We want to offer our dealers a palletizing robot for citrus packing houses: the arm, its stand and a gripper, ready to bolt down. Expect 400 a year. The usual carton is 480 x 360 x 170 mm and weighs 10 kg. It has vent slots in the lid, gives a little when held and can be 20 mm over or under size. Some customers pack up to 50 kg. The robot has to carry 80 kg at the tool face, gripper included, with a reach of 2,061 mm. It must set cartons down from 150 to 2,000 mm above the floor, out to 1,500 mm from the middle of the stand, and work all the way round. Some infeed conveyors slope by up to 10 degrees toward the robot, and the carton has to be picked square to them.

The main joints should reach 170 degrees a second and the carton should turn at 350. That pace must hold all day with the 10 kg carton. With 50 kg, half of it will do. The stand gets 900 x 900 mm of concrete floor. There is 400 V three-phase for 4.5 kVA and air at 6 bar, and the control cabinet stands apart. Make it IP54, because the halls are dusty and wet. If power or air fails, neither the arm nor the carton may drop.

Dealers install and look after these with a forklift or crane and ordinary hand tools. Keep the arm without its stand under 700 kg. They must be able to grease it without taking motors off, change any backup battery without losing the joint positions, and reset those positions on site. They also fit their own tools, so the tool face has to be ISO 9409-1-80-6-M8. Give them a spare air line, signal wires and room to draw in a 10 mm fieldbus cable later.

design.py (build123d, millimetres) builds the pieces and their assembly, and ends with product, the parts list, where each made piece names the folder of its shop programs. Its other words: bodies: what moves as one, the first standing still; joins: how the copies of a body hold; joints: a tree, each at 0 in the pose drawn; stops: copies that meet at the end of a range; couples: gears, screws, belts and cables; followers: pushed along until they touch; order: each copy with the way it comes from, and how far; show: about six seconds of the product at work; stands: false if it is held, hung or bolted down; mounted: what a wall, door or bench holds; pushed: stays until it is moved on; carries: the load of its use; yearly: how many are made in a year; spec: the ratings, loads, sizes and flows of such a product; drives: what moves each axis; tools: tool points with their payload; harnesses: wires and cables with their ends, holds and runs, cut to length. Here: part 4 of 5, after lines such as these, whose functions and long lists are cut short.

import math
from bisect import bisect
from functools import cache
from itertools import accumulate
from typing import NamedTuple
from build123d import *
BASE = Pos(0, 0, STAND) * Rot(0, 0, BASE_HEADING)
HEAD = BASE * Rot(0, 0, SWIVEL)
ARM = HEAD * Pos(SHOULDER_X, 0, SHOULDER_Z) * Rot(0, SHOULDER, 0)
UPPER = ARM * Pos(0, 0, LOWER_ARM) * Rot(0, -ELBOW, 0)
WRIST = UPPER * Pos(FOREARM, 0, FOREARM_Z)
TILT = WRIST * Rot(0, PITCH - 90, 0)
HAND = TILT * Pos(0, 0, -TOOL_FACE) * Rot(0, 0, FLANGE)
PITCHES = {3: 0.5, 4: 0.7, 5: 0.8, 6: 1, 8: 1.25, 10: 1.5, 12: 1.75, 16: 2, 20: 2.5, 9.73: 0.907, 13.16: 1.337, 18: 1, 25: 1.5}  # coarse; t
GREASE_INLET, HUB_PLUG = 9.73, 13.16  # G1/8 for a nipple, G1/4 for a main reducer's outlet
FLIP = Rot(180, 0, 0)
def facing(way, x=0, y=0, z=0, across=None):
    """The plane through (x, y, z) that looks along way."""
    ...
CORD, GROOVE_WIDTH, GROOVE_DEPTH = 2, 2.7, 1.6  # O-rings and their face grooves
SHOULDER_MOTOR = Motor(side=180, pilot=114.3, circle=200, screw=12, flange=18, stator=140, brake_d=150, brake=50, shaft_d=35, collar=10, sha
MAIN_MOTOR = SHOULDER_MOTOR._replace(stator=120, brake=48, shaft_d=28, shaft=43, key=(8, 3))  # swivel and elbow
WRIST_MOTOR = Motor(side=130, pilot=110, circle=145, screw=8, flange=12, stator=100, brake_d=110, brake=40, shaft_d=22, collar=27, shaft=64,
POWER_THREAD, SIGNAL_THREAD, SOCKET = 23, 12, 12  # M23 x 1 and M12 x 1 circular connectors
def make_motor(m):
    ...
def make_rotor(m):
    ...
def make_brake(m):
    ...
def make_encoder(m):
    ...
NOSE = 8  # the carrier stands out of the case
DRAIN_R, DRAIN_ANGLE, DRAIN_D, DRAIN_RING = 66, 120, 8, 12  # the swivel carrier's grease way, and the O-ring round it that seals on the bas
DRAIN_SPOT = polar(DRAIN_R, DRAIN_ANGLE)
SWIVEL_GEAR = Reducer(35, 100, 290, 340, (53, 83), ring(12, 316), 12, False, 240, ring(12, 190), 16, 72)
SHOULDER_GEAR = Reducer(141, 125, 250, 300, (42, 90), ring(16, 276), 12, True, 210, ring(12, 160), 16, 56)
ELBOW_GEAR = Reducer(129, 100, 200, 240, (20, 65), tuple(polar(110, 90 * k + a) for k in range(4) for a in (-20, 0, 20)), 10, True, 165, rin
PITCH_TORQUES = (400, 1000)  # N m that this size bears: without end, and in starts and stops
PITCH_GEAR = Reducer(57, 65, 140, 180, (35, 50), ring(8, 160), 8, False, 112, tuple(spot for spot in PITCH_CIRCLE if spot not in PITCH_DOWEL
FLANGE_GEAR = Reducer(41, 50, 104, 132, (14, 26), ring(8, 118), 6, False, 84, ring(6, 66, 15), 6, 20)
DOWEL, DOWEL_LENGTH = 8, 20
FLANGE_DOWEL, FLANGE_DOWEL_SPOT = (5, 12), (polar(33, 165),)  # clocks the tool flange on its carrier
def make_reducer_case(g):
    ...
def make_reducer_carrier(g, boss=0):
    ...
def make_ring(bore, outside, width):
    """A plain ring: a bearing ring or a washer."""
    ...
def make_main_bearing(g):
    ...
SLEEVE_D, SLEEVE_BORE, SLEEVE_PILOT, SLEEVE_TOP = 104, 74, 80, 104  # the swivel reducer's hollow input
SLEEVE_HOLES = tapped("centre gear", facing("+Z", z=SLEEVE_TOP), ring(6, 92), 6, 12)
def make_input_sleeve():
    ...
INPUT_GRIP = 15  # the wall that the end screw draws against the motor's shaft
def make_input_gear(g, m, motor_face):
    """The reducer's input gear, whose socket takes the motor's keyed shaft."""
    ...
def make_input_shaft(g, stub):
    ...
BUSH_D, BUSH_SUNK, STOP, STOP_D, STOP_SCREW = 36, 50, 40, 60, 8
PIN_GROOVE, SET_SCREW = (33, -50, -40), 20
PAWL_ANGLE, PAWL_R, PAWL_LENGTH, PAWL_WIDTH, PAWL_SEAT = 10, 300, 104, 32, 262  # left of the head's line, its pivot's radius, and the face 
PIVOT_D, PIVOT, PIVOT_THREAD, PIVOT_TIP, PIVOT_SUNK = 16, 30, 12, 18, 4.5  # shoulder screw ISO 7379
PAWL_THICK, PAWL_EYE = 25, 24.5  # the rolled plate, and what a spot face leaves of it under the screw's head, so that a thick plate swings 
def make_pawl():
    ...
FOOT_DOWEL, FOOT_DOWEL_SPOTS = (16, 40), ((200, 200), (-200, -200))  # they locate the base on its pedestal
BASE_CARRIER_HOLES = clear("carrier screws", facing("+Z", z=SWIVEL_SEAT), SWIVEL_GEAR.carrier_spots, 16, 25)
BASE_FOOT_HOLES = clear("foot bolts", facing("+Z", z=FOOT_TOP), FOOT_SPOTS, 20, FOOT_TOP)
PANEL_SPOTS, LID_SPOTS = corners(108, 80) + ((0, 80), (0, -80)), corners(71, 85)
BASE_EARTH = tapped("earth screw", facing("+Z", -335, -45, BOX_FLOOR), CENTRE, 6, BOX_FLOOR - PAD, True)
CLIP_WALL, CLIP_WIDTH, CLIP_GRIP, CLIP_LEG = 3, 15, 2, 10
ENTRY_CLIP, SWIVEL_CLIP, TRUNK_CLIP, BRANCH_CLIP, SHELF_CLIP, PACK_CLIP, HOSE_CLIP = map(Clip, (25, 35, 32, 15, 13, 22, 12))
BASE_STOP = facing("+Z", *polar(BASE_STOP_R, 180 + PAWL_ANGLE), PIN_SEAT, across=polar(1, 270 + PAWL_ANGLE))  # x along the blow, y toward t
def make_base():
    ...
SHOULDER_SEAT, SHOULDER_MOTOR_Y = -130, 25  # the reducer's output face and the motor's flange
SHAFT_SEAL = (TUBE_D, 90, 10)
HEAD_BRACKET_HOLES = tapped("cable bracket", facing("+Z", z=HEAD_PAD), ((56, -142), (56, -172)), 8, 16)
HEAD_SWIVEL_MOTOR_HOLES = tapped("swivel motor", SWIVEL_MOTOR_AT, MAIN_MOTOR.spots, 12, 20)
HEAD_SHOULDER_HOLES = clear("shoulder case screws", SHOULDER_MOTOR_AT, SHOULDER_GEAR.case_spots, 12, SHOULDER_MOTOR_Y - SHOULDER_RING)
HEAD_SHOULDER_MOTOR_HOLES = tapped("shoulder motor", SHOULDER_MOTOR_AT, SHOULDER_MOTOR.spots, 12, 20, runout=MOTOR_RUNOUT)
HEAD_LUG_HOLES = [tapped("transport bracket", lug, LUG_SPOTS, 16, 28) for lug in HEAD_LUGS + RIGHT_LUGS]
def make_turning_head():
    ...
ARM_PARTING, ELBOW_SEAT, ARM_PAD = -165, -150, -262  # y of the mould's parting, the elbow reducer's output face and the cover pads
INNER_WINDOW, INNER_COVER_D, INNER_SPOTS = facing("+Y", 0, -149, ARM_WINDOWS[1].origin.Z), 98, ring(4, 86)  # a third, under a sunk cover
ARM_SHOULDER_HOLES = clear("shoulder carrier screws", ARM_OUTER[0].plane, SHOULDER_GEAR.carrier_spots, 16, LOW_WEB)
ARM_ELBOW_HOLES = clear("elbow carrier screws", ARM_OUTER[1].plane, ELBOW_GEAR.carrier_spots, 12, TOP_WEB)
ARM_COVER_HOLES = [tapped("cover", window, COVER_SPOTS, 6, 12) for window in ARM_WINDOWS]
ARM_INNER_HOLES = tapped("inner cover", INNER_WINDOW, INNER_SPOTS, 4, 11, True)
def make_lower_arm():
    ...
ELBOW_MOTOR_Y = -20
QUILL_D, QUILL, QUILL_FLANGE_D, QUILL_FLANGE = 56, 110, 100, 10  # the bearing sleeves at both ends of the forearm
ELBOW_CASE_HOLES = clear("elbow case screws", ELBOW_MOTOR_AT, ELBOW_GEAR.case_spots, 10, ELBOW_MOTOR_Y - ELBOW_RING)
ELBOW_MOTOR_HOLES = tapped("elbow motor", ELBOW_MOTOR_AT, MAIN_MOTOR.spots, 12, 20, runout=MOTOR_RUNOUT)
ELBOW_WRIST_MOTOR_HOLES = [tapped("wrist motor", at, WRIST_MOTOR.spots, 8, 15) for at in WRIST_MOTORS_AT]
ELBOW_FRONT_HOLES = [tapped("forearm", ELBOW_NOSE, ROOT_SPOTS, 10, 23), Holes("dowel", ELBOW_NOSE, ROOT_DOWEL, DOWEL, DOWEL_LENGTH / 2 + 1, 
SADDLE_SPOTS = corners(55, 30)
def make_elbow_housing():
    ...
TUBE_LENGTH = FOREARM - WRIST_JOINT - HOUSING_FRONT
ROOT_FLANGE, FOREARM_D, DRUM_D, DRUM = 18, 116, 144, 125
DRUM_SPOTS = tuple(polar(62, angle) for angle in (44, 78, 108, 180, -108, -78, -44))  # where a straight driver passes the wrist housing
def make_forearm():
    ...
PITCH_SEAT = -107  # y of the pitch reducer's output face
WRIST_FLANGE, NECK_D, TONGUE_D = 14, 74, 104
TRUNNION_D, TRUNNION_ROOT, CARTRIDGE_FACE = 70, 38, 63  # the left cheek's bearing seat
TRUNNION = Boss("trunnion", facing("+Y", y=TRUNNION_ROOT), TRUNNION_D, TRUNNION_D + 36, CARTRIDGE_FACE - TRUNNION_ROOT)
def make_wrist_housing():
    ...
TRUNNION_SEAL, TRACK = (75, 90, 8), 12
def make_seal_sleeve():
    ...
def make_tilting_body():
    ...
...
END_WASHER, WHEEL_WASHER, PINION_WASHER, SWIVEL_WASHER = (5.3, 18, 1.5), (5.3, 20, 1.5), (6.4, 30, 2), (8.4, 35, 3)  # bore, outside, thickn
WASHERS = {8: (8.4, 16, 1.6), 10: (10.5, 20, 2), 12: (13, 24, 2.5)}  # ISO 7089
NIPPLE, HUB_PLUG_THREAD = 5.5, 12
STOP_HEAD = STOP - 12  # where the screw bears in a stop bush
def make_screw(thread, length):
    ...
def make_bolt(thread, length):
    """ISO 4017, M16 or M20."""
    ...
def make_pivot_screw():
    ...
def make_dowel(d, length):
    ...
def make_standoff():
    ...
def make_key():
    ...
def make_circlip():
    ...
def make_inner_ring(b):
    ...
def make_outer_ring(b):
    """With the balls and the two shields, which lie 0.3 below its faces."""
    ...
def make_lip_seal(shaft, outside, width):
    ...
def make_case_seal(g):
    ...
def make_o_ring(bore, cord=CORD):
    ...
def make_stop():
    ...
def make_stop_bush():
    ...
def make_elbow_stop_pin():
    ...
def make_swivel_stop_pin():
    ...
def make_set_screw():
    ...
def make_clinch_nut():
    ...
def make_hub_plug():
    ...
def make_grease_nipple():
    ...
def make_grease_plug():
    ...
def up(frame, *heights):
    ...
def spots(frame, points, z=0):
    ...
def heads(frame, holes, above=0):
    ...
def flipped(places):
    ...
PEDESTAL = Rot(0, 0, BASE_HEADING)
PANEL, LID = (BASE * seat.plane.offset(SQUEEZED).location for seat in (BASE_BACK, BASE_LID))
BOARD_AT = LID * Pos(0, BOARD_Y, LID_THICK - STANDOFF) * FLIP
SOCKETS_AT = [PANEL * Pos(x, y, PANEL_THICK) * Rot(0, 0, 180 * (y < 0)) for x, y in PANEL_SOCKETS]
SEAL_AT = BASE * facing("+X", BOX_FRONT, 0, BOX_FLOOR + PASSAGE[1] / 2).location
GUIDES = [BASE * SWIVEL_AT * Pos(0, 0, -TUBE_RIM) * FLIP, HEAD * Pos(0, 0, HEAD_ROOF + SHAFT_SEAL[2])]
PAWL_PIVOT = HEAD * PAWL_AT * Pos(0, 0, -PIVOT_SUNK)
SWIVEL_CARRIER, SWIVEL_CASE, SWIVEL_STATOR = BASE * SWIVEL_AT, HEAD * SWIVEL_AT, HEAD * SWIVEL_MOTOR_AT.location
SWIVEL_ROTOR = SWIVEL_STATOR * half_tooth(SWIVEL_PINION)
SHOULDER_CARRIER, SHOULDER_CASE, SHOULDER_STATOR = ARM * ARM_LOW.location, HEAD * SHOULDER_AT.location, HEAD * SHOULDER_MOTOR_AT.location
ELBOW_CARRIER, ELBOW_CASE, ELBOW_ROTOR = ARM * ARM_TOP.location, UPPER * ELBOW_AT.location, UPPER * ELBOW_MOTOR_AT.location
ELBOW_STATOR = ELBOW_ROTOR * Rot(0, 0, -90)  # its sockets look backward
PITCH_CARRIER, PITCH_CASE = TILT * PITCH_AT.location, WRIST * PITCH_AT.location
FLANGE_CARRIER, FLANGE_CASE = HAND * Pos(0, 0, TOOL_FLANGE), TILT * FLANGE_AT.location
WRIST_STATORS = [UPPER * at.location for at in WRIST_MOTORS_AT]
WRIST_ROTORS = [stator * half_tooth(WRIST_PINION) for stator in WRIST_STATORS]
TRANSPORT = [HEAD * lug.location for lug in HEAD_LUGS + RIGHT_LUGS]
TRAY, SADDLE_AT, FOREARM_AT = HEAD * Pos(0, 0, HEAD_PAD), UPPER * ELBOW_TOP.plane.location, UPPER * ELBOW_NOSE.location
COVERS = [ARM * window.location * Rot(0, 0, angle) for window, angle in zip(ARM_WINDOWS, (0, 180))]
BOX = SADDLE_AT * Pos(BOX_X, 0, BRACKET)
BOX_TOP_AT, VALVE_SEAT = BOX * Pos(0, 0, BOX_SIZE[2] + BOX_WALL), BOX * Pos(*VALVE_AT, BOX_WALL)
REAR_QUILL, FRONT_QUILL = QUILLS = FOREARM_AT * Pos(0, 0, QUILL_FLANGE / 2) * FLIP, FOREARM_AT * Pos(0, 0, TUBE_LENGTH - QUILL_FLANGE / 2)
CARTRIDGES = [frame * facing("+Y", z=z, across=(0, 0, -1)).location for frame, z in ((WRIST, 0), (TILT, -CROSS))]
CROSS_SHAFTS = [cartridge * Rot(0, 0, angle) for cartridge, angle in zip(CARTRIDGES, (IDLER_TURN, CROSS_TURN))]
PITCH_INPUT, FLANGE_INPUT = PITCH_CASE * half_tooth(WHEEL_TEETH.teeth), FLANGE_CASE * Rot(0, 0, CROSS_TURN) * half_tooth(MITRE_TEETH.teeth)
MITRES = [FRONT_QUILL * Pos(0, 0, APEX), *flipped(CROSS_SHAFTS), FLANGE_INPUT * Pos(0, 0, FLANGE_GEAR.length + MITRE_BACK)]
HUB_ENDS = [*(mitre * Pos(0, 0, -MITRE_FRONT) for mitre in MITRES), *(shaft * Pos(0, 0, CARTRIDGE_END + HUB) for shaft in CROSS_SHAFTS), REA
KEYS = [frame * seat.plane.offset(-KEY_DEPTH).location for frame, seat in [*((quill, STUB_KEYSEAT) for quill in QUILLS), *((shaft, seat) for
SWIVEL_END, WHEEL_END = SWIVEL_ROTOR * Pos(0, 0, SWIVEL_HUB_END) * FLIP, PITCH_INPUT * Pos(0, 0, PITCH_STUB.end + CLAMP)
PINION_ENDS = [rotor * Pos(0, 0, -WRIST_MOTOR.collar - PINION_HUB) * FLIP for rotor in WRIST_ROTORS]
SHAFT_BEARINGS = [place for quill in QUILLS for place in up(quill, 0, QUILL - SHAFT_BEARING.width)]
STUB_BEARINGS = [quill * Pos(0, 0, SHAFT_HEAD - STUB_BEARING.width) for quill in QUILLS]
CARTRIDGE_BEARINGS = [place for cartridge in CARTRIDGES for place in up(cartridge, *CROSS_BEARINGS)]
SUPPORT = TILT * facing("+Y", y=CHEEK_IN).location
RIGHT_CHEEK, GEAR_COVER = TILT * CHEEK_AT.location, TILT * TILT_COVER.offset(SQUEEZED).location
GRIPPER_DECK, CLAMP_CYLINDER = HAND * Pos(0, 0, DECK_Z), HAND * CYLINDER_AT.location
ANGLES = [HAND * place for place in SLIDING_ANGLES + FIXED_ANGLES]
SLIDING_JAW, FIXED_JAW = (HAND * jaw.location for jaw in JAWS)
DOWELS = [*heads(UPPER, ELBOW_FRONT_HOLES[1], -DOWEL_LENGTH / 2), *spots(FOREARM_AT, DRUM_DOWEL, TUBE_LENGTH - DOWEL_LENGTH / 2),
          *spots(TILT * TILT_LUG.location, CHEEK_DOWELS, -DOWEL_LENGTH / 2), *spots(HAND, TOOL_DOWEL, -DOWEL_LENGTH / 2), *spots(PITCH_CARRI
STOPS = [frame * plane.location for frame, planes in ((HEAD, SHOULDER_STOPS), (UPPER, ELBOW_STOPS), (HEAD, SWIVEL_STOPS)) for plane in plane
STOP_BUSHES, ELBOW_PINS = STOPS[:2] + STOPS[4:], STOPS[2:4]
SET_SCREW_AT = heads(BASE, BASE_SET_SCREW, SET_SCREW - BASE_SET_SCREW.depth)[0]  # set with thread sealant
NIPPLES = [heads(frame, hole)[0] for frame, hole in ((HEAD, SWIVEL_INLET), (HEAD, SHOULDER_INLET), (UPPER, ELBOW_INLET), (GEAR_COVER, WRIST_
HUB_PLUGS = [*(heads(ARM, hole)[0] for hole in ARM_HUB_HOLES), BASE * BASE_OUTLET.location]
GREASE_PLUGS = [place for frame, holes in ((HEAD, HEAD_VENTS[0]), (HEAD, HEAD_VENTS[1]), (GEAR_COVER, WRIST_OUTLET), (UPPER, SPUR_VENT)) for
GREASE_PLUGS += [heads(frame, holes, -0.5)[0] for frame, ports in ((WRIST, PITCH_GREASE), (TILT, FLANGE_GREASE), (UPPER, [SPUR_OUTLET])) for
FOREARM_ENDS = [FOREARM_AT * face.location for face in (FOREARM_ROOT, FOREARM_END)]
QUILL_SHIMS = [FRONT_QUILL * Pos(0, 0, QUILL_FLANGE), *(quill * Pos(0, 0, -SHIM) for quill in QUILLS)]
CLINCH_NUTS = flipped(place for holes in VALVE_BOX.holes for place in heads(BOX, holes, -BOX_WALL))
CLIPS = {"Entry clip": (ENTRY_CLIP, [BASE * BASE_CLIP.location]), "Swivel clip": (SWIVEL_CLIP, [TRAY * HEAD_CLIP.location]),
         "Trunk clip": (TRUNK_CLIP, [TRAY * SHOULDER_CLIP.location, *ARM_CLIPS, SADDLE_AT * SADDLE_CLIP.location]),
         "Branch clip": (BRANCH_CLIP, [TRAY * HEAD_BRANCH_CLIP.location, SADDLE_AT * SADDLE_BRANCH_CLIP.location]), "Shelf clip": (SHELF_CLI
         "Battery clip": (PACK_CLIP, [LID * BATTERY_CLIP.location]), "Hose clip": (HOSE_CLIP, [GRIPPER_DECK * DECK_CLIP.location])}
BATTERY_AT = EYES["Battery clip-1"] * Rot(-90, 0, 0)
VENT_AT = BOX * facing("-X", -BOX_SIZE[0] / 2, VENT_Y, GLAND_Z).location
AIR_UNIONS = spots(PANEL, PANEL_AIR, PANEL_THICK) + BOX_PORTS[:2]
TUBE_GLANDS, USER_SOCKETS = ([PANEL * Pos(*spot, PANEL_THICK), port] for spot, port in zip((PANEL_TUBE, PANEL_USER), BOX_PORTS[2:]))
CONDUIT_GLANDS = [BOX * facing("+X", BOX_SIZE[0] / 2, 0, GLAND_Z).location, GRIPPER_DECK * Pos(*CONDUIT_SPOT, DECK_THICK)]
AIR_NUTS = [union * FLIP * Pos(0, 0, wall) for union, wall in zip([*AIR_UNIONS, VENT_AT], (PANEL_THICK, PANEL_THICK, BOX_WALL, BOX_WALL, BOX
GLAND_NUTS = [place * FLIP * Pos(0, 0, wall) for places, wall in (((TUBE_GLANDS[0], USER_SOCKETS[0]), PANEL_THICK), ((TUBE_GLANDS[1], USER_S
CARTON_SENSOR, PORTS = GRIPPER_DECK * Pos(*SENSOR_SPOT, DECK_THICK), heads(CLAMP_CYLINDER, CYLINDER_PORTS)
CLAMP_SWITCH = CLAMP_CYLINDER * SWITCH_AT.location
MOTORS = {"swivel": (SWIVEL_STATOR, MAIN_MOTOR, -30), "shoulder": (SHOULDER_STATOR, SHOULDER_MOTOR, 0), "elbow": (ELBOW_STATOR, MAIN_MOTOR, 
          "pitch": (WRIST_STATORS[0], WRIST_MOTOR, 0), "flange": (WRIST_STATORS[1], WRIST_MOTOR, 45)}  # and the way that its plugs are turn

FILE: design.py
POWER_PLUGS = [stator * m.power_socket.location * Rot(0, 0, angle) for stator, m, angle in MOTORS.values()]
ENCODER_PLUGS = [stator * m.encoder_socket.location * Rot(0, 0, angle) for stator, m, angle in MOTORS.values()]


EARTH_LUG, LOCK_WASHER = 1, (6.1, 11.8, 1.6)  # the ring terminal lies under a spring washer DIN 127 B


class Screws(NamedTuple):
    """ISO 4762, class 12.9. Those in shafts, gears, the wrist and the clamp are set with threadlocker; those in aluminium are tightened as class 8.8."""
    thread: int
    length: int
    places: list
    washer: bool = False  # on aluminium, where friction carries a joint's torque
    bolt: bool = False  # with a hexagon head instead


SCREWS = {
    "Swivel carrier screw": Screws(16, 50, flipped(heads(BASE, BASE_CARRIER_HOLES, -BASE_CARRIER_HOLES.depth))),
    "Swivel case screw": Screws(12, 50, flipped(spots(SWIVEL_CASE, SWIVEL_GEAR.case_spots, SWIVEL_GEAR.flange[0]))),
    "Centre gear screw": Screws(6, 20, heads(SWIVEL_CASE, SLEEVE_HOLES, CENTRE_WEB)),
    "Swivel motor screw": Screws(12, 35, heads(HEAD, HEAD_SWIVEL_MOTOR_HOLES, MAIN_MOTOR.flange)),
    "Swivel pinion screw": Screws(8, 20, up(SWIVEL_END, SWIVEL_WASHER[2])),
    "Shoulder case screw": Screws(12, 90, heads(HEAD, HEAD_SHOULDER_HOLES)),
    "Shoulder motor screw": Screws(12, 35, heads(HEAD, HEAD_SHOULDER_MOTOR_HOLES, SHOULDER_MOTOR.flange)),
    "Shoulder input screw": Screws(8, 30, up(SHOULDER_STATOR * FLIP, SHOULDER_MOTOR.shaft + INPUT_GRIP)),
    "Shoulder carrier screw": Screws(16, 60, heads(ARM, ARM_SHOULDER_HOLES)),
    "Stop screw": Screws(STOP_SCREW, 90, [place * Pos(0, 0, STOP_HEAD) for place in STOP_BUSHES]),
    "Elbow stop screw": Screws(STOP_SCREW, 110, [place * Pos(0, 0, STOP_HEAD) for place in ELBOW_PINS]),
    "Transport screw": Screws(16, 40, [place for holes in HEAD_LUG_HOLES for place in heads(HEAD, holes, FOOT_THICK)], bolt=True),
    "Bracket screw": Screws(8, 20, heads(HEAD, HEAD_BRACKET_HOLES, BRACKET)),
    "Arm cover screw": Screws(6, 16, [place for holes in ARM_COVER_HOLES for place in heads(ARM, holes, BRACKET)]),
    "Inner cover screw": Screws(4, 10, heads(ARM, ARM_INNER_HOLES, INNER_COVER.thick)),
    "Elbow carrier screw": Screws(12, 45, heads(ARM, ARM_ELBOW_HOLES)),
    "Elbow case screw": Screws(10, 90, heads(UPPER, ELBOW_CASE_HOLES), washer=True),
    "Elbow motor screw": Screws(12, 35, heads(UPPER, ELBOW_MOTOR_HOLES, MAIN_MOTOR.flange)),
    "Elbow input screw": Screws(8, 30, up(ELBOW_STATOR * FLIP, MAIN_MOTOR.shaft + INPUT_GRIP)),
    "Wrist motor screw": Screws(8, 25, [place for holes in ELBOW_WRIST_MOTOR_HOLES for place in heads(UPPER, holes, WRIST_MOTOR.flange)]),
    "Wrist pinion screw": Screws(6, 16, [end * Pos(0, 0, PINION_WASHER[2]) for end in PINION_ENDS]),
    "Forearm screw": Screws(10, 40, heads(UPPER, ELBOW_FRONT_HOLES[0], ROOT_FLANGE), washer=True),
    "Wrist screw": Screws(8, 30, spots(FOREARM_AT, DRUM_SPOTS, TUBE_LENGTH + WRIST_FLANGE), washer=True),
    "End screw": Screws(5, 10, [end * Pos(0, 0, END_WASHER[2]) for end in (*HUB_ENDS, WHEEL_END)]),
    "Cartridge screw": Screws(4, 16, [place for cartridge in CARTRIDGES for place in heads(cartridge, CARTRIDGE_HOLES)]),
    "Pitch case screw": Screws(8, 30, flipped(spots(PITCH_CASE, PITCH_GEAR.case_spots, PITCH_GEAR.flange[0]))),
    "Pitch carrier screw": Screws(PITCH_GEAR.carrier_screw, 30, heads(RIGHT_CHEEK, CHEEK_CARRIER_HOLES), washer=True),
    "Cheek screw": Screws(8, 30, heads(RIGHT_CHEEK, CHEEK_LUG_HOLES), washer=True),
    "Gear cover screw": Screws(5, 16, heads(GEAR_COVER, GEAR_COVER_HOLES)),
    "Flange case screw": Screws(6, 20, flipped(spots(FLANGE_CASE, FLANGE_GEAR.case_spots, FLANGE_GEAR.flange[0]))),
    "Flange carrier screw": Screws(6, 12, heads(HAND, TOOL_CARRIER_HOLES)),
    "Tool screw": Screws(8, 20, heads(HAND, POST_FLANGE_HOLES)),
    "Deck screw": Screws(8, 25, heads(GRIPPER_DECK, DECK_POST_HOLES)),
    "Girder screw": Screws(6, 30, heads(GRIPPER_DECK, DECK_GIRDER_HOLES)),
    "Rail screw": Screws(5, 20, [place for rail in RAILS for place in spots(HAND * rail.location, RAIL_SPOTS, RAIL_WEB)]),
    "Carriage screw": Screws(5, 20, [place for angle in ANGLES[:2] for place in heads(angle, ANGLE_TOP_HOLES)]),
    "Angle screw": Screws(5, 25, [place for angle in ANGLES[2:] for place in heads(angle, ANGLE_TOP_HOLES)]),
    "Sliding jaw screw": Screws(6, 22, [place for angle in ANGLES[:2] for place in heads(angle, ANGLE_FACE_HOLES)]),
    "Fixed jaw screw": Screws(6, 22, [place for angle in ANGLES[2:4] for place in heads(angle, ANGLE_FACE_HOLES)]),
    "Cylinder screw": Screws(10, 30, heads(FIXED_JAW, JAW_CYLINDER_HOLES), washer=True),
    "Rod screw": Screws(ROD_THREAD, 30, heads(SLIDING_JAW, JAW_ROD_HOLE), washer=True),
    "Plate screw": Screws(6, 16, spots(PANEL, PANEL_SPOTS, PANEL_THICK)),
    "Socket screw": Screws(4, 8, [place for holes in CONNECTOR_PLATE.holes for place in heads(PANEL, holes, HOUSING_FOOT)]),
    "Base lid screw": Screws(6, 16, spots(LID, LID_SPOTS, LID_THICK)),
    "Board screw": Screws(3, 6, spots(BOARD_AT, BOARD_SPOTS, BOARD_THICK)),
    "Earth screw": Screws(6, 16, heads(BASE, BASE_EARTH, EARTH_LUG + LOCK_WASHER[2])),
    "Saddle screw": Screws(6, 16, spots(SADDLE_AT, SADDLE_SPOTS, BRACKET + BOX_WALL)),
    "Valve screw": Screws(3, 25, spots(VALVE_SEAT, VALVE_SPOTS, VALVE[2])),
    "Box lid screw": Screws(3, 6, [place for holes in BOX_LID.holes for place in heads(BOX_TOP_AT, holes)]),
    **{f"{name} screw": Screws(6, 12 if clip in (ENTRY_CLIP, HOSE_CLIP) else 8, [place * Pos(clip.screw, 0, CLIP_GRIP) for place in places]) for name, (clip, places) in CLIPS.items()},
}


def fitted(name):
    s = SCREWS[name]
    return [place * Pos(0, 0, WASHERS[s.thread][2] if s.washer else 0) * (make_bolt if s.bolt else make_screw)(s.thread, s.length) for place in s.places]


WASHERED = {name.replace("screw", "washer"): s for name, s in SCREWS.items() if s.washer}


def washers(name):
    washer = make_ring(*WASHERS[WASHERED[name].thread])
    return [place * washer for place in WASHERED[name].places]


def clips(name):
    size, places = CLIPS[name]
    clip = make_clip(size)
    return [place * clip for place in places]


def case_ring(case, g):
    return case * Pos(0, 0, g.flange[1] - GROOVE_DEPTH / 2)


IN_GROOVE = Pos(0, 0, GROOVE_DEPTH / 2)

if __name__ == "__main__":
    gusset, washer, foot_bolt = make_gusset(), make_ring(*FOOT_WASHER), make_bolt(20, FOOT_BOLT)
    main_motor, main_rotor, main_brake, main_encoder = (make(MAIN_MOTOR) for make in (make_motor, make_rotor, make_brake, make_encoder))
    wrist_motor, wrist_rotor, wrist_brake, wrist_encoder = (make(WRIST_MOTOR) for make in (make_motor, make_rotor, make_brake, make_encoder))
    swivel_bearing, shoulder_bearing, elbow_bearing, pitch_bearing, flange_bearing = map(make_main_bearing, (SWIVEL_GEAR, SHOULDER_GEAR, ELBOW_GEAR, PITCH_GEAR, FLANGE_GEAR))
    shaft_inner, stub_inner, cross_inner = map(make_inner_ring, (SHAFT_BEARING, STUB_BEARING, CROSS_BEARING))
    shaft_outer, stub_outer, cross_outer = map(make_outer_ring, (SHAFT_BEARING, STUB_BEARING, CROSS_BEARING))
    main_ring, wrist_ring, shaft_seal = make_o_ring(115), make_o_ring(WRIST_MOTOR.pilot), make_lip_seal(*SHAFT_SEAL)

    transport_foot, transport_eye, arm_cover, stop = make_transport_foot(), make_transport_eye(), make_arm_cover(), make_stop()
    wrist_pinion, quill, stub, pitch_sleeve, flange_sleeve = make_wrist_pinion(), make_quill(), make_stub_shaft(), make_pitch_sleeve(), make_flange_sleeve()
    mitre, cartridge, cartridge_shim, cross_shaft, side_gear = make_mitre_gear(), make_cartridge(), make_cartridge_shim(), make_cross_shaft(), make_side_gear()
    needle, circlip, key, dowel = make_ring(STUB_D + 0.04, NEEDLE_D, NEEDLE), make_circlip(), make_key(), make_dowel(DOWEL, DOWEL_LENGTH)
    end_washer, pinion_washer, standoff = make_ring(*END_WASHER), make_ring(*PINION_WASHER), make_standoff()
    girder, angle, rail, carriage, jaw, jaw_pad = make_girder(), make_angle(), make_rail(), make_carriage(), make_jaw(), make_jaw_pad()
    air_union, tube_gland, conduit_gland, user_socket = map(make_bulkhead, (AIR_UNION, TUBE_GLAND, CONDUIT_GLAND, USER_SOCKET))
    air_nut, gland_nut, panel_socket = make_lock_nut(AIR_UNION), make_lock_nut(TUBE_GLAND), make_panel_socket()
    power_plug, encoder_plug = make_plug(POWER_PLUG), make_plug(ENCODER_PLUG)
    nipple, grease_plug, hub_plug, clinch_nut = make_grease_nipple(), make_grease_plug(), make_hub_plug(), make_clinch_nut()
    stop_bush, quill_shim, forearm_ring = make_stop_bush(), make_quill_shim(), make_o_ring(QUILL_FLANGE_D)
    quill_seal, stub_seal, quill_ring = make_lip_seal(*QUILL_SEAL), make_lip_seal(*STUB_SEAL), make_o_ring(*QUILL_RING)
    foot_dowel, cable_guide, elbow_stop_pin, coupling = make_dowel(*FOOT_DOWEL), make_cable_guide(), make_elbow_stop_pin(), make_coupling()

    assembly = Compound(children=[
        PEDESTAL * make_floor_plate(),  # Floor plate-1
        PEDESTAL * Pos(0, 0, PLATE_THICK) * make_column(),  # Column-1
        *[PEDESTAL * place * Pos(0, GUSSET_THICK / 2, PLATE_THICK) * Rot(90, 0, 0) * gusset for place in PolarLocations(COLUMN_D / 2, 4, 45)],  # Gusset
        BASE * Pos(0, 0, SKIM - PLATE_THICK) * make_top_plate(),  # Top plate-1
        *[place * foot_dowel for place in spots(BASE, FOOT_DOWEL_SPOTS, -FOOT_DOWEL[1] / 2)],  # Foot dowel
        BASE * make_base(),  # Base-1
        *[place * washer for place in heads(BASE, BASE_FOOT_HOLES)],  # Foot washer
        *[place * foot_bolt for place in heads(BASE, BASE_FOOT_HOLES, FOOT_WASHER[2])],  # Foot bolt
        PANEL * Pos(0, 0, -(GASKET + SQUEEZED) / 2) * make_plate_gasket(),  # Plate gasket-1
        PANEL * make_connector_plate(),  # Connector plate-1
        *[place * panel_socket for place in SOCKETS_AT],  # Panel socket
        SEAL_AT * make_harness_seal(),  # Harness seal-1
        LID * Pos(0, 0, -(GASKET + SQUEEZED) / 2) * make_lid_gasket(),  # Lid gasket-1
        LID * make_base_lid(),  # Base lid-1
        *[place * standoff for place in spots(BOARD_AT, BOARD_SPOTS, -STANDOFF)],  # Standoff
        BOARD_AT * make_battery_board(),  # Battery board-1
        BATTERY_AT * make_battery(),  # Battery-1
        heads(BASE, BASE_EARTH, EARTH_LUG)[0] * make_ring(*LOCK_WASHER),  # Earth lock washer-1

        SWIVEL_CARRIER * make_cable_tube(),  # Cable tube-1
        *[place * cable_guide for place in GUIDES],  # Cable guide
        SWIVEL_CARRIER * make_reducer_carrier(SWIVEL_GEAR),  # Swivel carrier-1
        SWIVEL_CARRIER * IN_GROOVE * make_o_ring(SWIVEL_GEAR.face_ring),  # Swivel carrier O-ring-1
        SWIVEL_CARRIER * Pos(DRAIN_SPOT) * IN_GROOVE * make_o_ring(DRAIN_RING),  # Swivel drain O-ring-1
        SWIVEL_CASE * make_reducer_case(SWIVEL_GEAR),  # Swivel case-1
        *[place * swivel_bearing for place in up(SWIVEL_CASE, *SWIVEL_GEAR.bearings)],  # Swivel bearing
        SWIVEL_CASE * Pos(0, 0, NOSE) * make_case_seal(SWIVEL_GEAR),  # Swivel seal-1
        case_ring(SWIVEL_CASE, SWIVEL_GEAR) * make_o_ring(SWIVEL_GEAR.case_d),  # Swivel case O-ring-1
        SWIVEL_CASE * make_input_sleeve(),  # Swivel input-1
        SWIVEL_CASE * Pos(0, 0, SLEEVE_TOP) * make_centre_gear(),  # Centre gear-1
        HEAD * make_turning_head(),  # Turning head-1
        GUIDES[1] * FLIP * shaft_seal,  # Shaft seal-1
        PAWL_PIVOT * Pos(PAWL_LENGTH / 2, 0, PIVOT - PAWL_EYE) * make_pawl(),  # Pawl-1
        PAWL_PIVOT * make_pivot_screw(),  # Pivot screw-1
        SWIVEL_STATOR * main_motor,  # Swivel motor-1
        SWIVEL_ROTOR * main_rotor,  # Swivel rotor-1
        SWIVEL_STATOR * main_brake,  # Swivel brake-1
        SWIVEL_STATOR * main_encoder,  # Swivel encoder-1
        SWIVEL_ROTOR * make_swivel_pinion(),  # Swivel pinion-1
        SWIVEL_END * make_ring(*SWIVEL_WASHER),  # Swivel pinion washer-1
        *[stator * IN_GROOVE * main_ring for stator in (SWIVEL_STATOR, SHOULDER_STATOR, ELBOW_STATOR)],  # Motor O-ring
        *[place * transport_foot for place in TRANSPORT],  # Transport foot
        *[place * facing("+X", -EYE_THICK / 2, 0, FOOT_THICK, across=(0, 0, 1)).location * transport_eye for place in TRANSPORT],  # Transport eye
        TRAY * make_cable_bracket(),  # Cable bracket-1

        SHOULDER_CARRIER * make_reducer_carrier(SHOULDER_GEAR),  # Shoulder carrier-1
        SHOULDER_CARRIER * IN_GROOVE * make_o_ring(SHOULDER_GEAR.face_ring),  # Shoulder carrier O-ring-1
        SHOULDER_CASE * make_reducer_case(SHOULDER_GEAR),  # Shoulder case-1
        *[place * shoulder_bearing for place in up(SHOULDER_CASE, *SHOULDER_GEAR.bearings)],  # Shoulder bearing
        SHOULDER_CASE * Pos(0, 0, NOSE) * make_case_seal(SHOULDER_GEAR),  # Shoulder seal-1
        case_ring(SHOULDER_CASE, SHOULDER_GEAR) * make_o_ring(SHOULDER_GEAR.case_d),  # Shoulder case O-ring-1
        SHOULDER_CASE * make_input_gear(SHOULDER_GEAR, SHOULDER_MOTOR, SHOULDER_MOTOR_Y - SHOULDER_SEAT),  # Shoulder input-1
        SHOULDER_STATOR * make_motor(SHOULDER_MOTOR),  # Shoulder motor-1
        SHOULDER_STATOR * make_rotor(SHOULDER_MOTOR),  # Shoulder rotor-1
        SHOULDER_STATOR * make_brake(SHOULDER_MOTOR),  # Shoulder brake-1
        SHOULDER_STATOR * make_encoder(SHOULDER_MOTOR),  # Shoulder encoder-1
        ARM * make_lower_arm(),  # Lower arm-1
        *[place * arm_cover for place in COVERS],  # Arm cover
        ARM * INNER_WINDOW.location * make_inner_cover(),  # Inner cover-1
        *[place * stop for place in STOPS],  # Stop
        *[place * stop_bush for place in STOP_BUSHES],  # Stop bush
        *[place * elbow_stop_pin for place in ELBOW_PINS],  # Elbow stop pin
        BASE * BASE_STOP.location * make_swivel_stop_pin(),  # Swivel stop pin-1
        SET_SCREW_AT * make_set_screw(),  # Set screw-1
        *[place * hub_plug for place in HUB_PLUGS],  # Hub plug

        ELBOW_CARRIER * make_reducer_carrier(ELBOW_GEAR),  # Elbow carrier-1
        ELBOW_CARRIER * IN_GROOVE * make_o_ring(ELBOW_GEAR.face_ring),  # Elbow carrier O-ring-1
        ELBOW_CASE * make_reducer_case(ELBOW_GEAR),  # Elbow case-1
        *[place * elbow_bearing for place in up(ELBOW_CASE, *ELBOW_GEAR.bearings)],  # Elbow bearing
        ELBOW_CASE * Pos(0, 0, NOSE) * make_case_seal(ELBOW_GEAR),  # Elbow seal-1
        case_ring(ELBOW_CASE, ELBOW_GEAR) * make_o_ring(ELBOW_GEAR.case_d),  # Elbow case O-ring-1
        ELBOW_CASE * make_input_gear(ELBOW_GEAR, MAIN_MOTOR, ELBOW_MOTOR_Y - ELBOW_SEAT),  # Elbow input-1
        ELBOW_STATOR * main_motor,  # Elbow motor-1
        ELBOW_ROTOR * main_rotor,  # Elbow rotor-1
        ELBOW_STATOR * main_brake,  # Elbow brake-1
        ELBOW_STATOR * main_encoder,  # Elbow encoder-1
        UPPER * make_elbow_housing(),  # Elbow housing-1

        WRIST_STATORS[0] * wrist_motor,  # Pitch motor-1
        WRIST_ROTORS[0] * wrist_rotor,  # Pitch rotor-1
        WRIST_STATORS[0] * wrist_brake,  # Pitch brake-1
        WRIST_STATORS[0] * wrist_encoder,  # Pitch encoder-1
        WRIST_STATORS[1] * wrist_motor,  # Flange motor-1
        WRIST_ROTORS[1] * wrist_rotor,  # Flange rotor-1
        WRIST_STATORS[1] * wrist_brake,  # Flange brake-1
        WRIST_STATORS[1] * wrist_encoder,  # Flange encoder-1
        *[stator * IN_GROOVE * wrist_ring for stator in WRIST_STATORS],  # Wrist motor O-ring
        PINION_ENDS[0] * FLIP * wrist_pinion,  # Wrist pinion-1
        PINION_ENDS[1] * Pos(0, 0, -PINION_HUB) * wrist_pinion,  # Wrist pinion-2
        *[place * pinion_washer for place in PINION_ENDS],  # Wrist pinion washer
        *[place * quill for place in QUILLS],  # Quill
        *[place * Pos(0, 0, SEAL_END - QUILL_SEAL[2]) * quill_seal for place in QUILLS],  # Quill seal
        *[place * Pos(0, 0, sum(QUILL_GROOVE[1:]) / 2) * quill_ring for place in QUILLS],  # Quill O-ring
        *[place * shaft_inner for place in SHAFT_BEARINGS],  # Shaft bearing inner
        *[place * shaft_outer for place in SHAFT_BEARINGS],  # Shaft bearing outer
        *[place * Pos(0, 0, -1.2) * circlip for place in QUILLS],  # Circlip
        REAR_QUILL * make_pitch_gear_shaft(),  # Pitch gear shaft-1
        FRONT_QUILL * make_bevel_pinion(),  # Bevel pinion-1
        *[place * Pos(0, 0, PITCH_TUBE.start) * FLIP * pitch_sleeve for place in QUILLS],  # Pitch sleeve
        REAR_QUILL * Pos(0, 0, PITCH_TUBE.start - PITCH_TUBE.sleeve) * FLIP * make_pitch_tube(),  # Pitch tube-1
        *[place * stub for place in QUILLS],  # Stub shaft
        *[place * stub_inner for place in STUB_BEARINGS],  # Stub bearing inner
        *[place * stub_outer for place in STUB_BEARINGS],  # Stub bearing outer
        *[place * Pos(0, 0, NEEDLE_END - NEEDLE) * needle for place in QUILLS],  # Needle bearing
        *[place * Pos(0, 0, OUTER_SPLINE.start) * stub_seal for place in QUILLS],  # Stub seal
        *[place * Pos(0, 0, FLANGE_TUBE.start) * FLIP * flange_sleeve for place in QUILLS],  # Flange sleeve
        REAR_QUILL * Pos(0, 0, FLANGE_TUBE.start - FLANGE_TUBE.sleeve) * FLIP * make_flange_tube(),  # Flange tube-1
        REAR_QUILL * Pos(0, 0, SHAFT_HEAD) * make_flange_gear(),  # Flange gear-1
        FOREARM_AT * make_forearm(),  # Forearm-1
        *[place * FLIP * IN_GROOVE * forearm_ring for place in FOREARM_ENDS],  # Forearm O-ring

        WRIST * make_wrist_housing(),  # Wrist housing-1
        *[place * quill_shim for place in QUILL_SHIMS],  # Quill shim
        PITCH_CARRIER * make_reducer_carrier(PITCH_GEAR),  # Pitch carrier-1
        PITCH_CASE * make_reducer_case(PITCH_GEAR),  # Pitch case-1
        *[place * pitch_bearing for place in up(PITCH_CASE, *PITCH_GEAR.bearings)],  # Pitch bearing
        PITCH_CASE * Pos(0, 0, NOSE) * make_case_seal(PITCH_GEAR),  # Pitch seal-1
        case_ring(PITCH_CASE, PITCH_GEAR) * make_o_ring(PITCH_GEAR.case_d),  # Pitch case O-ring-1
        PITCH_INPUT * make_input_shaft(PITCH_GEAR, PITCH_STUB),  # Pitch input-1
        PITCH_INPUT * Pos(0, 0, -PITCH_SEAT) * make_bevel_wheel(),  # Bevel wheel-1
        WHEEL_END * make_ring(*WHEEL_WASHER),  # Bevel wheel washer-1
        *[place * mitre for place in MITRES],  # Mitre gear
        *[place * cartridge for place in CARTRIDGES],  # Cartridge
        *[place * Pos(0, 0, CARTRIDGE_FACE) * cartridge_shim for place in CARTRIDGES],  # Cartridge shim
        *[place * cross_inner for place in CARTRIDGE_BEARINGS],  # Cross bearing inner
        *[place * cross_outer for place in CARTRIDGE_BEARINGS],  # Cross bearing outer
        *[place * cross_shaft for place in CROSS_SHAFTS],  # Cross shaft
        *[place * Pos(0, 0, CARTRIDGE_END) * side_gear for place in CROSS_SHAFTS],  # Side gear
        *[place * key for place in KEYS],  # Key
        *[place * end_washer for place in HUB_ENDS],  # End washer
        WRIST * TRUNNION.plane.location * make_seal_sleeve(),  # Seal sleeve-1
        SUPPORT * make_lip_seal(*TRUNNION_SEAL),  # Trunnion seal-1
        SUPPORT * Pos(0, 0, SUPPORT_BEARING.width) * make_inner_ring(SUPPORT_BEARING),  # Support bearing inner-1
        SUPPORT * Pos(0, 0, SUPPORT_BEARING.width) * make_outer_ring(SUPPORT_BEARING),  # Support bearing outer-1
        TILT * make_tilting_body(),  # Tilting body-1
        RIGHT_CHEEK * make_cheek(),  # Cheek-1
        GEAR_COVER * make_gear_cover(),  # Gear cover-1
        GEAR_COVER * Pos(0, 0, -(GASKET + SQUEEZED) / 2) * make_cover_gasket(),  # Cover gasket-1
        FLANGE_CARRIER * make_reducer_carrier(FLANGE_GEAR, TOOL_PILOT),  # Flange carrier-1
        FLANGE_CASE * make_reducer_case(FLANGE_GEAR),  # Flange case-1
        *[place * flange_bearing for place in up(FLANGE_CASE, *FLANGE_GEAR.bearings)],  # Flange bearing
        FLANGE_CASE * Pos(0, 0, NOSE) * make_case_seal(FLANGE_GEAR),  # Flange seal-1
        case_ring(FLANGE_CASE, FLANGE_GEAR) * make_o_ring(FLANGE_GEAR.case_d),  # Flange case O-ring-1
        FLANGE_INPUT * make_input_shaft(FLANGE_GEAR, FLANGE_STUB),  # Flange input-1
        HAND * make_tool_flange(),  # Tool flange-1
        spots(FLANGE_CARRIER * FLIP, FLANGE_DOWEL_SPOT, -FLANGE_DOWEL[1] / 2)[0] * make_dowel(*FLANGE_DOWEL),  # Flange dowel-1
        *[place * dowel for place in DOWELS],  # Dowel
        *[place * nipple for place in NIPPLES],  # Grease nipple
        *[place * grease_plug for place in GREASE_PLUGS],  # Grease plug

        HAND * make_post(),  # Post-1
        GRIPPER_DECK * make_deck(),  # Deck-1
        *[GRIPPER_DECK * facing("-Y", 0, y + GIRDER_THICK / 2, DECK_THICK).location * girder for y in (GIRDER_Y, -GIRDER_Y)],  # Girder
        *[HAND * place.location * rail for place in RAILS],  # Rail
        *[place * Pos(ANGLE_SEAT, 0, CARRIAGE[2]) * FLIP * carriage for place in ANGLES[:2]],  # Carriage
        *[place * angle for place in ANGLES],  # Angle
        *[place * jaw for place in (SLIDING_JAW, FIXED_JAW)],  # Jaw
        SLIDING_JAW * Pos(0, PAD_HEIGHT / 2 - JAW_HEIGHT, -PAD_THICK) * jaw_pad,  # Jaw pad-1
        FIXED_JAW * Pos(0, PAD_HEIGHT / 2 - JAW_HEIGHT, JAW_THICK) * jaw_pad,  # Jaw pad-2
        CLAMP_CYLINDER * make_cylinder(),  # Cylinder-1
        CLAMP_CYLINDER * make_piston_rod(),  # Piston rod-1
        CLAMP_SWITCH * make_piston_switch(),  # Piston switch-1
        *[place * coupling for place in up(CLAMP_CYLINDER, ROD_END, ROD_END + COUPLING + PULL_ROD)],  # Rod coupling
        CLAMP_CYLINDER * Pos(0, 0, ROD_END + COUPLING) * make_pull_rod(),  # Pull rod-1
        *clips("Hose clip"),  # Hose clip
        PORTS[0] * make_port_tee(),  # Port tee-1
        PORTS[1] * make_grip_valve(),  # Grip valve-1
        CARTON_SENSOR * make_bulkhead(SENSOR),  # Carton sensor-1
        HAND * Pos(CARTON_X, 0, CARTON_Z) * make_carton(),  # Carton-1

        SADDLE_AT * make_saddle(),  # Saddle-1
        BOX * make_valve_box(),  # Valve box-1
        *[place * clinch_nut for place in CLINCH_NUTS],  # Clinch nut
        BOX_TOP_AT * make_box_lid(),  # Box lid-1
        BOX_TOP_AT * Pos(0, 0, -BOX_GASKET.thick) * make_box_gasket(),  # Box gasket-1
        VENT_AT * make_bulkhead(BOX_VENT),  # Box vent-1
        VALVE_SEAT * make_valve(),  # Valve-1
        *[place * air_union for place in AIR_UNIONS],  # Air union
        *[place * tube_gland for place in TUBE_GLANDS],  # Tube gland
        *[place * user_socket for place in USER_SOCKETS],  # User socket
        *[place * conduit_gland for place in CONDUIT_GLANDS],  # Conduit gland
        *[place * air_nut for place in AIR_NUTS],  # Union nut
        *[place * gland_nut for place in GLAND_NUTS],  # Gland nut
        *[place * power_plug for place in POWER_PLUGS],  # Power plug
        *[place * encoder_plug for place in ENCODER_PLUGS],  # Encoder plug
        *clips("Entry clip"),  # Entry clip
        *clips("Swivel clip"),  # Swivel clip
        *clips("Trunk clip"),  # Trunk clip
        *clips("Branch clip"),  # Branch clip
        *clips("Shelf clip"),  # Shelf clip
        *clips("Battery clip"),  # Battery clip

        *washers("Elbow case washer"),  # Elbow case washer
        *washers("Forearm washer"),  # Forearm washer
        *washers("Wrist washer"),  # Wrist washer
        *washers("Cylinder washer"),  # Cylinder washer
        *washers("Rod washer"),  # Rod washer
        *washers("Pitch carrier washer"),  # Pitch carrier washer
        *washers("Cheek washer"),  # Cheek washer
        *fitted("Swivel carrier screw"),  # Swivel carrier screw
        *fitted("Swivel case screw"),  # Swivel case screw
        *fitted("Centre gear screw"),  # Centre gear screw
        *fitted("Swivel motor screw"),  # Swivel motor screw
        *fitted("Swivel pinion screw"),  # Swivel pinion screw
        *fitted("Shoulder case screw"),  # Shoulder case screw
        *fitted("Shoulder motor screw"),  # Shoulder motor screw
        *fitted("Shoulder input screw"),  # Shoulder input screw
        *fitted("Shoulder carrier screw"),  # Shoulder carrier screw
        *fitted("Stop screw"),  # Stop screw
        *fitted("Elbow stop screw"),  # Elbow stop screw
        *fitted("Transport screw"),  # Transport screw
        *fitted("Bracket screw"),  # Bracket screw
        *fitted("Arm cover screw"),  # Arm cover screw
        *fitted("Inner cover screw"),  # Inner cover screw
        *fitted("Elbow carrier screw"),  # Elbow carrier screw
        *fitted("Elbow case screw"),  # Elbow case screw
        *fitted("Elbow motor screw"),  # Elbow motor screw
        *fitted("Elbow input screw"),  # Elbow input screw
        *fitted("Wrist motor screw"),  # Wrist motor screw
        *fitted("Wrist pinion screw"),  # Wrist pinion screw
        *fitted("Forearm screw"),  # Forearm screw
        *fitted("Wrist screw"),  # Wrist screw
        *fitted("End screw"),  # End screw
        *fitted("Cartridge screw"),  # Cartridge screw
        *fitted("Pitch case screw"),  # Pitch case screw
        *fitted("Pitch carrier screw"),  # Pitch carrier screw
        *fitted("Cheek screw"),  # Cheek screw

        *fitted("Gear cover screw"),  # Gear cover screw
        *fitted("Flange case screw"),  # Flange case screw
        *fitted("Flange carrier screw"),  # Flange carrier screw
        *fitted("Tool screw"),  # Tool screw
        *fitted("Deck screw"),  # Deck screw
        *fitted("Girder screw"),  # Girder screw
        *fitted("Rail screw"),  # Rail screw
        *fitted("Carriage screw"),  # Carriage screw
        *fitted("Angle screw"),  # Angle screw
        *fitted("Sliding jaw screw"),  # Sliding jaw screw
        *fitted("Fixed jaw screw"),  # Fixed jaw screw
        *fitted("Cylinder screw"),  # Cylinder screw
        *fitted("Rod screw"),  # Rod screw
        *fitted("Plate screw"),  # Plate screw
        *fitted("Socket screw"),  # Socket screw
        *fitted("Base lid screw"),  # Base lid screw
        *fitted("Board screw"),  # Board screw
        *fitted("Earth screw"),  # Earth screw
        *fitted("Saddle screw"),  # Saddle screw
        *fitted("Valve screw"),  # Valve screw
        *fitted("Box lid screw"),  # Box lid screw
        *fitted("Entry clip screw"),  # Entry clip screw
        *fitted("Swivel clip screw"),  # Swivel clip screw
        *fitted("Trunk clip screw"),  # Trunk clip screw
        *fitted("Branch clip screw"),  # Branch clip screw
        *fitted("Shelf clip screw"),  # Shelf clip screw
        *fitted("Battery clip screw"),  # Battery clip screw
        *fitted("Hose clip screw"),  # Hose clip screw
    ])


# ------------------------------------------------------------------ The product
def xyz(vector):
    return [round(v, 5) for v in vector]


def point(frame, *at):
    return xyz((frame * Pos(*at or (0, 0, 0))).position)


def way(frame, *along):
    return xyz((frame * Pos(*along or (0, 0, 1))).position - frame.position)


def nth(name, *numbers):
    return [f"{name}-{n}" for n in numbers]


def copies(*names):
    """All screws or washers of a set, a piece's only copy, or copies by their numbers."""
    found = []
    for name in names:
        if isinstance(name, list):
            found += name
        elif s := (SCREWS | WASHERED).get(name):
            found += nth(name, *range(1, len(s.places) + 1))
        else:
            found.append(name if name[-1].isdigit() else f"{name}-1")
    return found


def motor_frame(axis):
    return copies(f"{axis} motor", f"{axis} brake", f"{axis} encoder")


def motor_unit(axis):
    return copies(motor_frame(axis), f"{axis} rotor")


def reducer_case(axis):
    return copies(f"{axis} case", nth(f"{axis} bearing", 1, 2), f"{axis} seal")


def reducer_unit(axis):
    return copies(reducer_case(axis), f"{axis} carrier", f"{axis} input")


def bearing(name, n):
    return nth(f"{name} bearing inner", n) + nth(f"{name} bearing outer", n)


def hub_end(*numbers):
    return nth("End washer", *numbers) + nth("End screw", *numbers)


def clipped(name, *numbers):
    return nth(f"{name} clip", *numbers) + nth(f"{name} clip screw", *numbers)


def inside(*sets):
    return [{"male": False, "d": h.d, "pitch": PITCHES[h.d], "from": point(place), "to": point(place, 0, 0, -h.depth)} for h in sets for place in h.places()]


def thread(d, pitch, start, end, male=True, frame=Pos()):
    return [{"male": male, "d": d, "pitch": pitch, "from": point(frame, 0, 0, start), "to": point(frame, 0, 0, end)}]


def made(material, finish, *names):
    return {name: {"folder": name.lower().replace(" ", "_"), "material": material, "finish": finish} for name in names}


def bought(what, material, finish, grams, **more):
    return {"bought": what, "material": material, "finish": finish, "grams": grams, **more}


def motor_pieces(axis, m, kilowatts, grams):
    unit = f"AC servo motor {kilowatts} kW 400 V, 1500 rpm rated and 4000 at most, flange {m.side}, with 24 V spring brake and absolute encoder ({axis.lower()})"
    return {f"{axis} motor": bought(unit, "steel", "black paint", round(0.54 * grams)),
            f"{axis} rotor": bought(unit, "steel", "ground steel", round(0.29 * grams), threads=inside(m.end_hole)),
            f"{axis} brake": bought(unit, "steel", "black paint", round(0.17 * grams) - 350, threads=thread(POWER_THREAD, 1, 0, SOCKET, frame=m.power_socket.location)),
            f"{axis} encoder": bought(unit, "aluminium", "black plastic", 350, threads=thread(SIGNAL_THREAD, 1, 0, SOCKET, frame=m.encoder_socket.location))}


def reducer_pieces(axis, g, case, carrier, shaft, main_bearing, input_holes=(), rating=""):
    """With the grams of its parts; the carrier's count in its discs and cranks."""
    unit = f"cycloidal reducer {g.ratio}:1, {g.flange_d} x {g.length}, with two angular-contact main bearings{rating}"
    pieces = {f"{axis} case": bought(unit, "alloy steel", BLUE, case, threads=inside(g.case_holes) if g.case_tapped else []),
              f"{axis} carrier": bought(unit, "alloy steel", "ground steel", carrier, threads=inside(g.carrier_holes)),
              f"{axis} input": bought(unit, "alloy steel", "ground steel", shaft, threads=inside(*input_holes)),
              f"{axis} bearing": bought(unit, "bearing steel", "ground steel", main_bearing),
              f"{axis} seal": bought(unit, "rubber FKM", "black rubber", round(g.carrier_d / 3)),
              f"{axis} case O-ring": {"bought": f"ORING {g.case_d}x{CORD}"}}
    return pieces | ({f"{axis} carrier O-ring": {"bought": f"ORING {g.face_ring}x{CORD}"}} if g.hollow else {})


def bulkhead(what, b, grams, pitch=1.5):
    return bought(what, "brass", "nickel", grams, threads=thread(b.thread, pitch, 0, -b.tail))


def lip_seal(size, grams):
    return bought("rotary shaft seal {} x {} x {}, type A, FKM".format(*size), "rubber FKM", "black rubber", grams)


def end_plate(size):
    return bought("hardened washer {} x {} x {}".format(*size), "steel", "blackened steel", round(0.006 * (size[1] ** 2 - size[0] ** 2) * size[2]))


BLUE, GREY, TAN, RED, WHITE = "#1c48d8 paint", "#4a5468 paint", "#d9ad72 paint", "#7a1220 paint", "#e6e6e2 paint"
AIR_CYLINDER = f"double-acting pneumatic cylinder ISO 21287, bore {CYLINDER_BORE}, stroke {STROKE}, 10 bar, with a 24 V reed sensor (M8) clamped in its slot"
PIECES = {
    **made("cast iron", BLUE, "Base"),
    **made("ductile iron", BLUE, "Turning head", "Lower arm", "Tilting body"),
    **made("aluminium A356", BLUE, "Elbow housing", "Forearm", "Wrist housing", "Cheek", "Gear cover"),  # brought to T6 before they are machined
    **made("mild steel S235", GREY, "Floor plate", "Column", "Gusset", "Top plate"),
    **made("mild steel S235", BLUE, "Connector plate", "Base lid", "Cable bracket", "Arm cover", "Inner cover", "Saddle"),
    **made("structural steel S355", BLUE, "Pawl"),
    **made("mild steel S235", TAN, "Transport foot", "Transport eye"),
    **made("steel DC01", WHITE, "Valve box", "Box lid"),
    **made("case-hardening steel 16MnCr5", "ground steel", "Centre gear", "Swivel pinion", "Wrist pinion", "Pitch gear shaft", "Flange gear", "Bevel pinion", "Bevel wheel", "Mitre gear", "Side gear"),
    **made("alloy steel 42CrMo4", "ground steel", "Stub shaft", "Cross shaft"),
    **made("steel C45", "ground steel", "Cable tube", "Quill", "Cartridge"),
    **made("steel C45", "nickel", "Tool flange"),
    **made("alloy steel 42CrMo4", "steel", "Stop bush"),
    **made("structural steel S355", "steel", "Pitch tube", "Flange tube"),
    **made("case-hardening steel 16MnCr5", "steel", "Pitch sleeve", "Flange sleeve"),
    **made("bearing steel 100Cr6", "ground steel", "Seal sleeve"),
    **made("stainless steel 303", "stainless steel", "Pull rod"),
    **made("acetal (POM)", "black plastic", "Cable guide"),
    **made("foam", "black rubber", "Harness seal", "Box gasket"),
    **made("brass C260", "brass", "Quill shim", "Cartridge shim"),
    **made("aluminium 6061-T6", RED, "Deck", "Girder"),
    **made("aluminium 6061-T6", "aluminium", "Post", "Angle", "Jaw"),
    **made("rubber NBR", "black rubber", "Plate gasket", "Lid gasket", "Cover gasket", "Jaw pad"),
    **made("FR4", "FR4", "Battery board"),
    **made("alloy steel 42CrMo4", "steel", "Elbow stop pin", "Swivel stop pin"),
    **motor_pieces("Swivel", MAIN_MOTOR, 3, 18000), **reducer_pieces("Swivel", SWIVEL_GEAR, 13000, 25000, 2000, 1400, [SLEEVE_HOLES]),
    **motor_pieces("Shoulder", SHOULDER_MOTOR, 5.5, 25000), **reducer_pieces("Shoulder", SHOULDER_GEAR, 16000, 24000, 1100, 750),
    **motor_pieces("Elbow", MAIN_MOTOR, 3, 18000), **reducer_pieces("Elbow", ELBOW_GEAR, 9000, 11500, 700, 400),
    **motor_pieces("Pitch", WRIST_MOTOR, 0.85, 8000), **reducer_pieces("Pitch", PITCH_GEAR, 3000, 4000, 160, 170, [PITCH_STUB.end_hole], ", {} N m rated and {} peak".format(*PITCH_TORQUES)),
    **motor_pieces("Flange", WRIST_MOTOR, 0.85, 8000), **reducer_pieces("Flange", FLANGE_GEAR, 1100, 1800, 90, 70, [FLANGE_STUB.end_hole]),
    **{name: {"bought": f"ISO{4017 if s.bolt else 4762} M{s.thread}x{s.length}"} for name, s in SCREWS.items()},
    **{name: {"bought": f"ISO7089 M{s.thread}"} for name, s in WASHERED.items()},
    **{f"{name} bearing {part}": {"bought": f"BEARING {b.number}"} for name, b in (("Shaft", SHAFT_BEARING), ("Stub", STUB_BEARING), ("Cross", CROSS_BEARING)) for part in ("inner", "outer")},
    "Support bearing inner": bought("ball bearing 6814, 70 x 90 x 10", "bearing steel", "ground steel", 50),
    "Support bearing outer": bought("ball bearing 6814, 70 x 90 x 10", "bearing steel", "ground steel", 90),
    "Needle bearing": bought("drawn cup needle bearing HK1210, 12 x 16 x 10", "bearing steel", "ground steel", 4.6),
    "Foot bolt": {"bought": f"ISO4017 M20x{FOOT_BOLT}"},
    "Set screw": {"bought": f"ISO4026 M{STOP_SCREW}x{SET_SCREW}"},
    "Foot washer": {"bought": "ISO7089 M20"},
    "Earth lock washer": bought("spring lock washer M6, DIN 127 B, 6.1 x 11.8 x 1.6", "spring steel", "zinc steel", 0.9),
    "Dowel": {"bought": f"ISO2338 {DOWEL}x{DOWEL_LENGTH}"},
    "Foot dowel": {"bought": "ISO2338 {}x{}".format(*FOOT_DOWEL)},
    "Flange dowel": {"bought": "ISO2338 {}x{}".format(*FLANGE_DOWEL)},
    "Pivot screw": bought(f"shoulder screw {PIVOT_D} x {PIVOT}, M{PIVOT_THREAD}, ISO 7379, 12.9", "alloy steel", "blackened steel", 98, threads=thread(PIVOT_THREAD, PITCHES[PIVOT_THREAD], 0, -PIVOT_TIP)),
    "Standoff": bought(f"self-clinching standoff M3 x {STANDOFF}, blind thread, steel", "zinc steel", "zinc steel", 1, threads=thread(3, PITCHES[3], STANDOFF, STANDOFF / 2, False)),
    "Clinch nut": {"bought": "CLINCH M3"},
    "Forearm O-ring": {"bought": f"ORING {QUILL_FLANGE_D}x{CORD}"},
    "Motor O-ring": {"bought": f"ORING 115x{CORD}"},
    "Swivel drain O-ring": {"bought": f"ORING {DRAIN_RING}x{CORD}"},
    "Quill O-ring": {"bought": "ORING {}x{}".format(*QUILL_RING)},
    "Wrist motor O-ring": {"bought": f"ORING {WRIST_MOTOR.pilot}x{CORD}"},
    "Shaft seal": lip_seal(SHAFT_SEAL, 55), "Trunnion seal": lip_seal(TRUNNION_SEAL, 35), "Quill seal": lip_seal(QUILL_SEAL, 12),
    "Stub seal": bought("lip seal for needle bearings G {} x {} x {}".format(*STUB_SEAL), "rubber NBR", "black rubber", 0.6),
    "Circlip": bought("shaft circlip DIN 471 25 x 1.2, groove 23.9 x 1.3", "spring steel", "blackened spring steel", 1.8, flexible=True),
    "Key": bought("parallel key DIN6885 A 4 x 4 x 10, steel C45", "steel C45", "ground steel", 1.2),
    "End washer": end_plate(END_WASHER), "Bevel wheel washer": end_plate(WHEEL_WASHER),
    "Wrist pinion washer": end_plate(PINION_WASHER), "Swivel pinion washer": end_plate(SWIVEL_WASHER),
    "Stop": bought(f"polyurethane rubber buffer tube {BUSH_D - 1} x {STOP_D}, 90 Shore A, cut to {STOP}", "rubber", "black rubber", 90),
    "Hub plug": bought("screw plug G1/4 with captive seal, hexagon socket", "zinc steel", "zinc steel", 20, threads=thread(HUB_PLUG, PITCHES[HUB_PLUG], 0, -HUB_PLUG_THREAD)),
    "Grease nipple": bought("conical lubricating nipple R1/8", "zinc steel", "zinc steel", 6, threads=thread(GREASE_INLET, PITCHES[GREASE_INLET], 0, -NIPPLE)),
    "Grease plug": bought("headless screw plug M6, hexagon socket, coated with thread sealant", "zinc steel", "zinc steel", 0.9, threads=thread(6, 1, -0.5, -NIPPLE)),
    "Panel socket": bought("heavy-duty bulkhead connector, size 16B, side lever, 32 crimp pins, 500 V, 16 A", "aluminium", "grey paint", 240),
    "User socket": bulkhead("circular connector M23, 24 pins, bulkhead thread M25", USER_SOCKET, 70),
    "Air union": bulkhead("self-sealing push-in bulkhead union M20, 10 mm tube", AIR_UNION, 65),
    "Tube gland": bulkhead("swivelling brass gland M25 x 1.5 for a 14 mm tube, with blanking plug", TUBE_GLAND, 70),
    "Conduit gland": bulkhead("swivelling conduit fitting M25 x 1.5", CONDUIT_GLAND, 70),
    "Box vent": bulkhead("sintered exhaust silencer M20 x 1.5", BOX_VENT, 45),
    "Port tee": bulkhead("swivelling push-in tee G1/8, two 6 mm tubes, 10 bar", PORT_FITTING, 20, PITCHES[PORT_FITTING.thread]),
    "Grip valve": bulkhead("pilot-operated non-return valve G1/8, swivelling, with hand release, push-in for 6 mm tube and 6 mm pilot tube, 10 bar", PORT_FITTING, 60, PITCHES[PORT_FITTING.thread]),
    "Carton sensor": bulkhead("diffuse photoelectric sensor M18, 24 V, PNP, M12 socket", SENSOR, 60, PITCHES[SENSOR.thread]),
    "Union nut": bought("lock nut M20 x 1.5", "brass", "nickel", 8, threads=thread(AIR_UNION.thread, 1.5, 0, HEXAGON, False)),
    "Gland nut": bought("lock nut M25 x 1.5", "brass", "nickel", 10, threads=thread(TUBE_GLAND.thread, 1.5, 0, HEXAGON, False)),
    "Power plug": bought("angled M23 power plug, 6 pins, 630 V, 28 A", "zinc", "nickel", 130, threads=thread(POWER_THREAD, 1, 2, SOCKET, False)),
    "Encoder plug": bought("angled M12 plug, 8 pins, screened", "zinc", "black plastic", 30, threads=thread(SIGNAL_THREAD, 1, 2, SOCKET, False)),
    **{name: bought(f"P-clip {clip.d} mm, long legs, rubber-lined steel, M6", "zinc steel", "zinc steel", round(3.3 + 0.57 * clip.d)) for name, (clip, _) in CLIPS.items()},
    "Battery": bought("lithium battery pack 3.6 V 3.6 Ah, with lead", "PVC", "purple plastic", 28),
    "Valve": bought("solenoid valve 5/2 with two coils at one end, without spring, G1/8, 24 V 2 W, with regulator, pressure switch, non-return inlet, push-in outlets, throttle silencers and leads", "aluminium", "aluminium", 260),
    "Rail": bought(f"profile rail 20, {RAIL} long", "bearing steel", "ground steel", 400),
    "Carriage": bought("long ball carriage for profile rail 20, 21.2 kN, 350 N m", "bearing steel", "ground steel", 390, threads=inside(CARRIAGE_HOLES)),
    "Cylinder": bought(AIR_CYLINDER, "aluminium", "aluminium", 1725, threads=inside(CYLINDER_HOLES, CYLINDER_PORTS)),
    "Piston rod": bought(AIR_CYLINDER, "stainless steel", "stainless steel", 300, threads=inside(ROD_HOLE)),
    "Rod coupling": bought(f"self-aligning piston rod coupling M{ROD_THREAD}, 4 degrees and 2 mm of float, 5 kN, with lock nut", "zinc steel", "zinc steel", 200,
                           threads=thread(ROD_THREAD, PITCHES[ROD_THREAD], 0, -ROD_STUD) + inside(COUPLING_HOLE)),
    "Piston switch": bought(AIR_CYLINDER, "PA6", "black plastic", 4),
    "Carton": bought("carton of citrus fruit, 10 kg", "card", "#f1eee2 paint", 10000, prop=True),
}

BODIES = {
    "base": [],
    "head": copies("Turning head", "Shaft seal-1", reducer_case("Swivel"), "Swivel case O-ring", "Swivel case screw", motor_frame("Swivel"), "Swivel motor screw",
                   reducer_case("Shoulder"), "Shoulder case O-ring", "Shoulder case screw", motor_frame("Shoulder"), "Shoulder motor screw", "Transport screw", "Cable bracket", "Bracket screw",
                   *(nth(name, 1, 2) for name in ("Motor O-ring", "Grease nipple", "Power plug", "Encoder plug")), nth("Grease plug", 1, 2, 3), "Cable guide-2", "Pivot screw",
                   *(nth(name, 1, 2, 3, 4) for name in ("Transport foot", "Transport eye", "Stop bush", "Stop screw")), nth("Stop", 1, 2, 5, 6),
                   clipped("Swivel", 1), clipped("Trunk", 1), clipped("Branch", 1)),
    "pawl": copies("Pawl"),
    "lower arm": copies("Lower arm", "Inner cover", "Inner cover screw", "Shoulder carrier", "Shoulder carrier O-ring", "Shoulder carrier screw", "Elbow carrier", "Elbow carrier O-ring", "Elbow carrier screw",
                        nth("Hub plug", 1, 2), nth("Arm cover", 1, 2), "Arm cover screw", clipped("Trunk", 2, 3)),
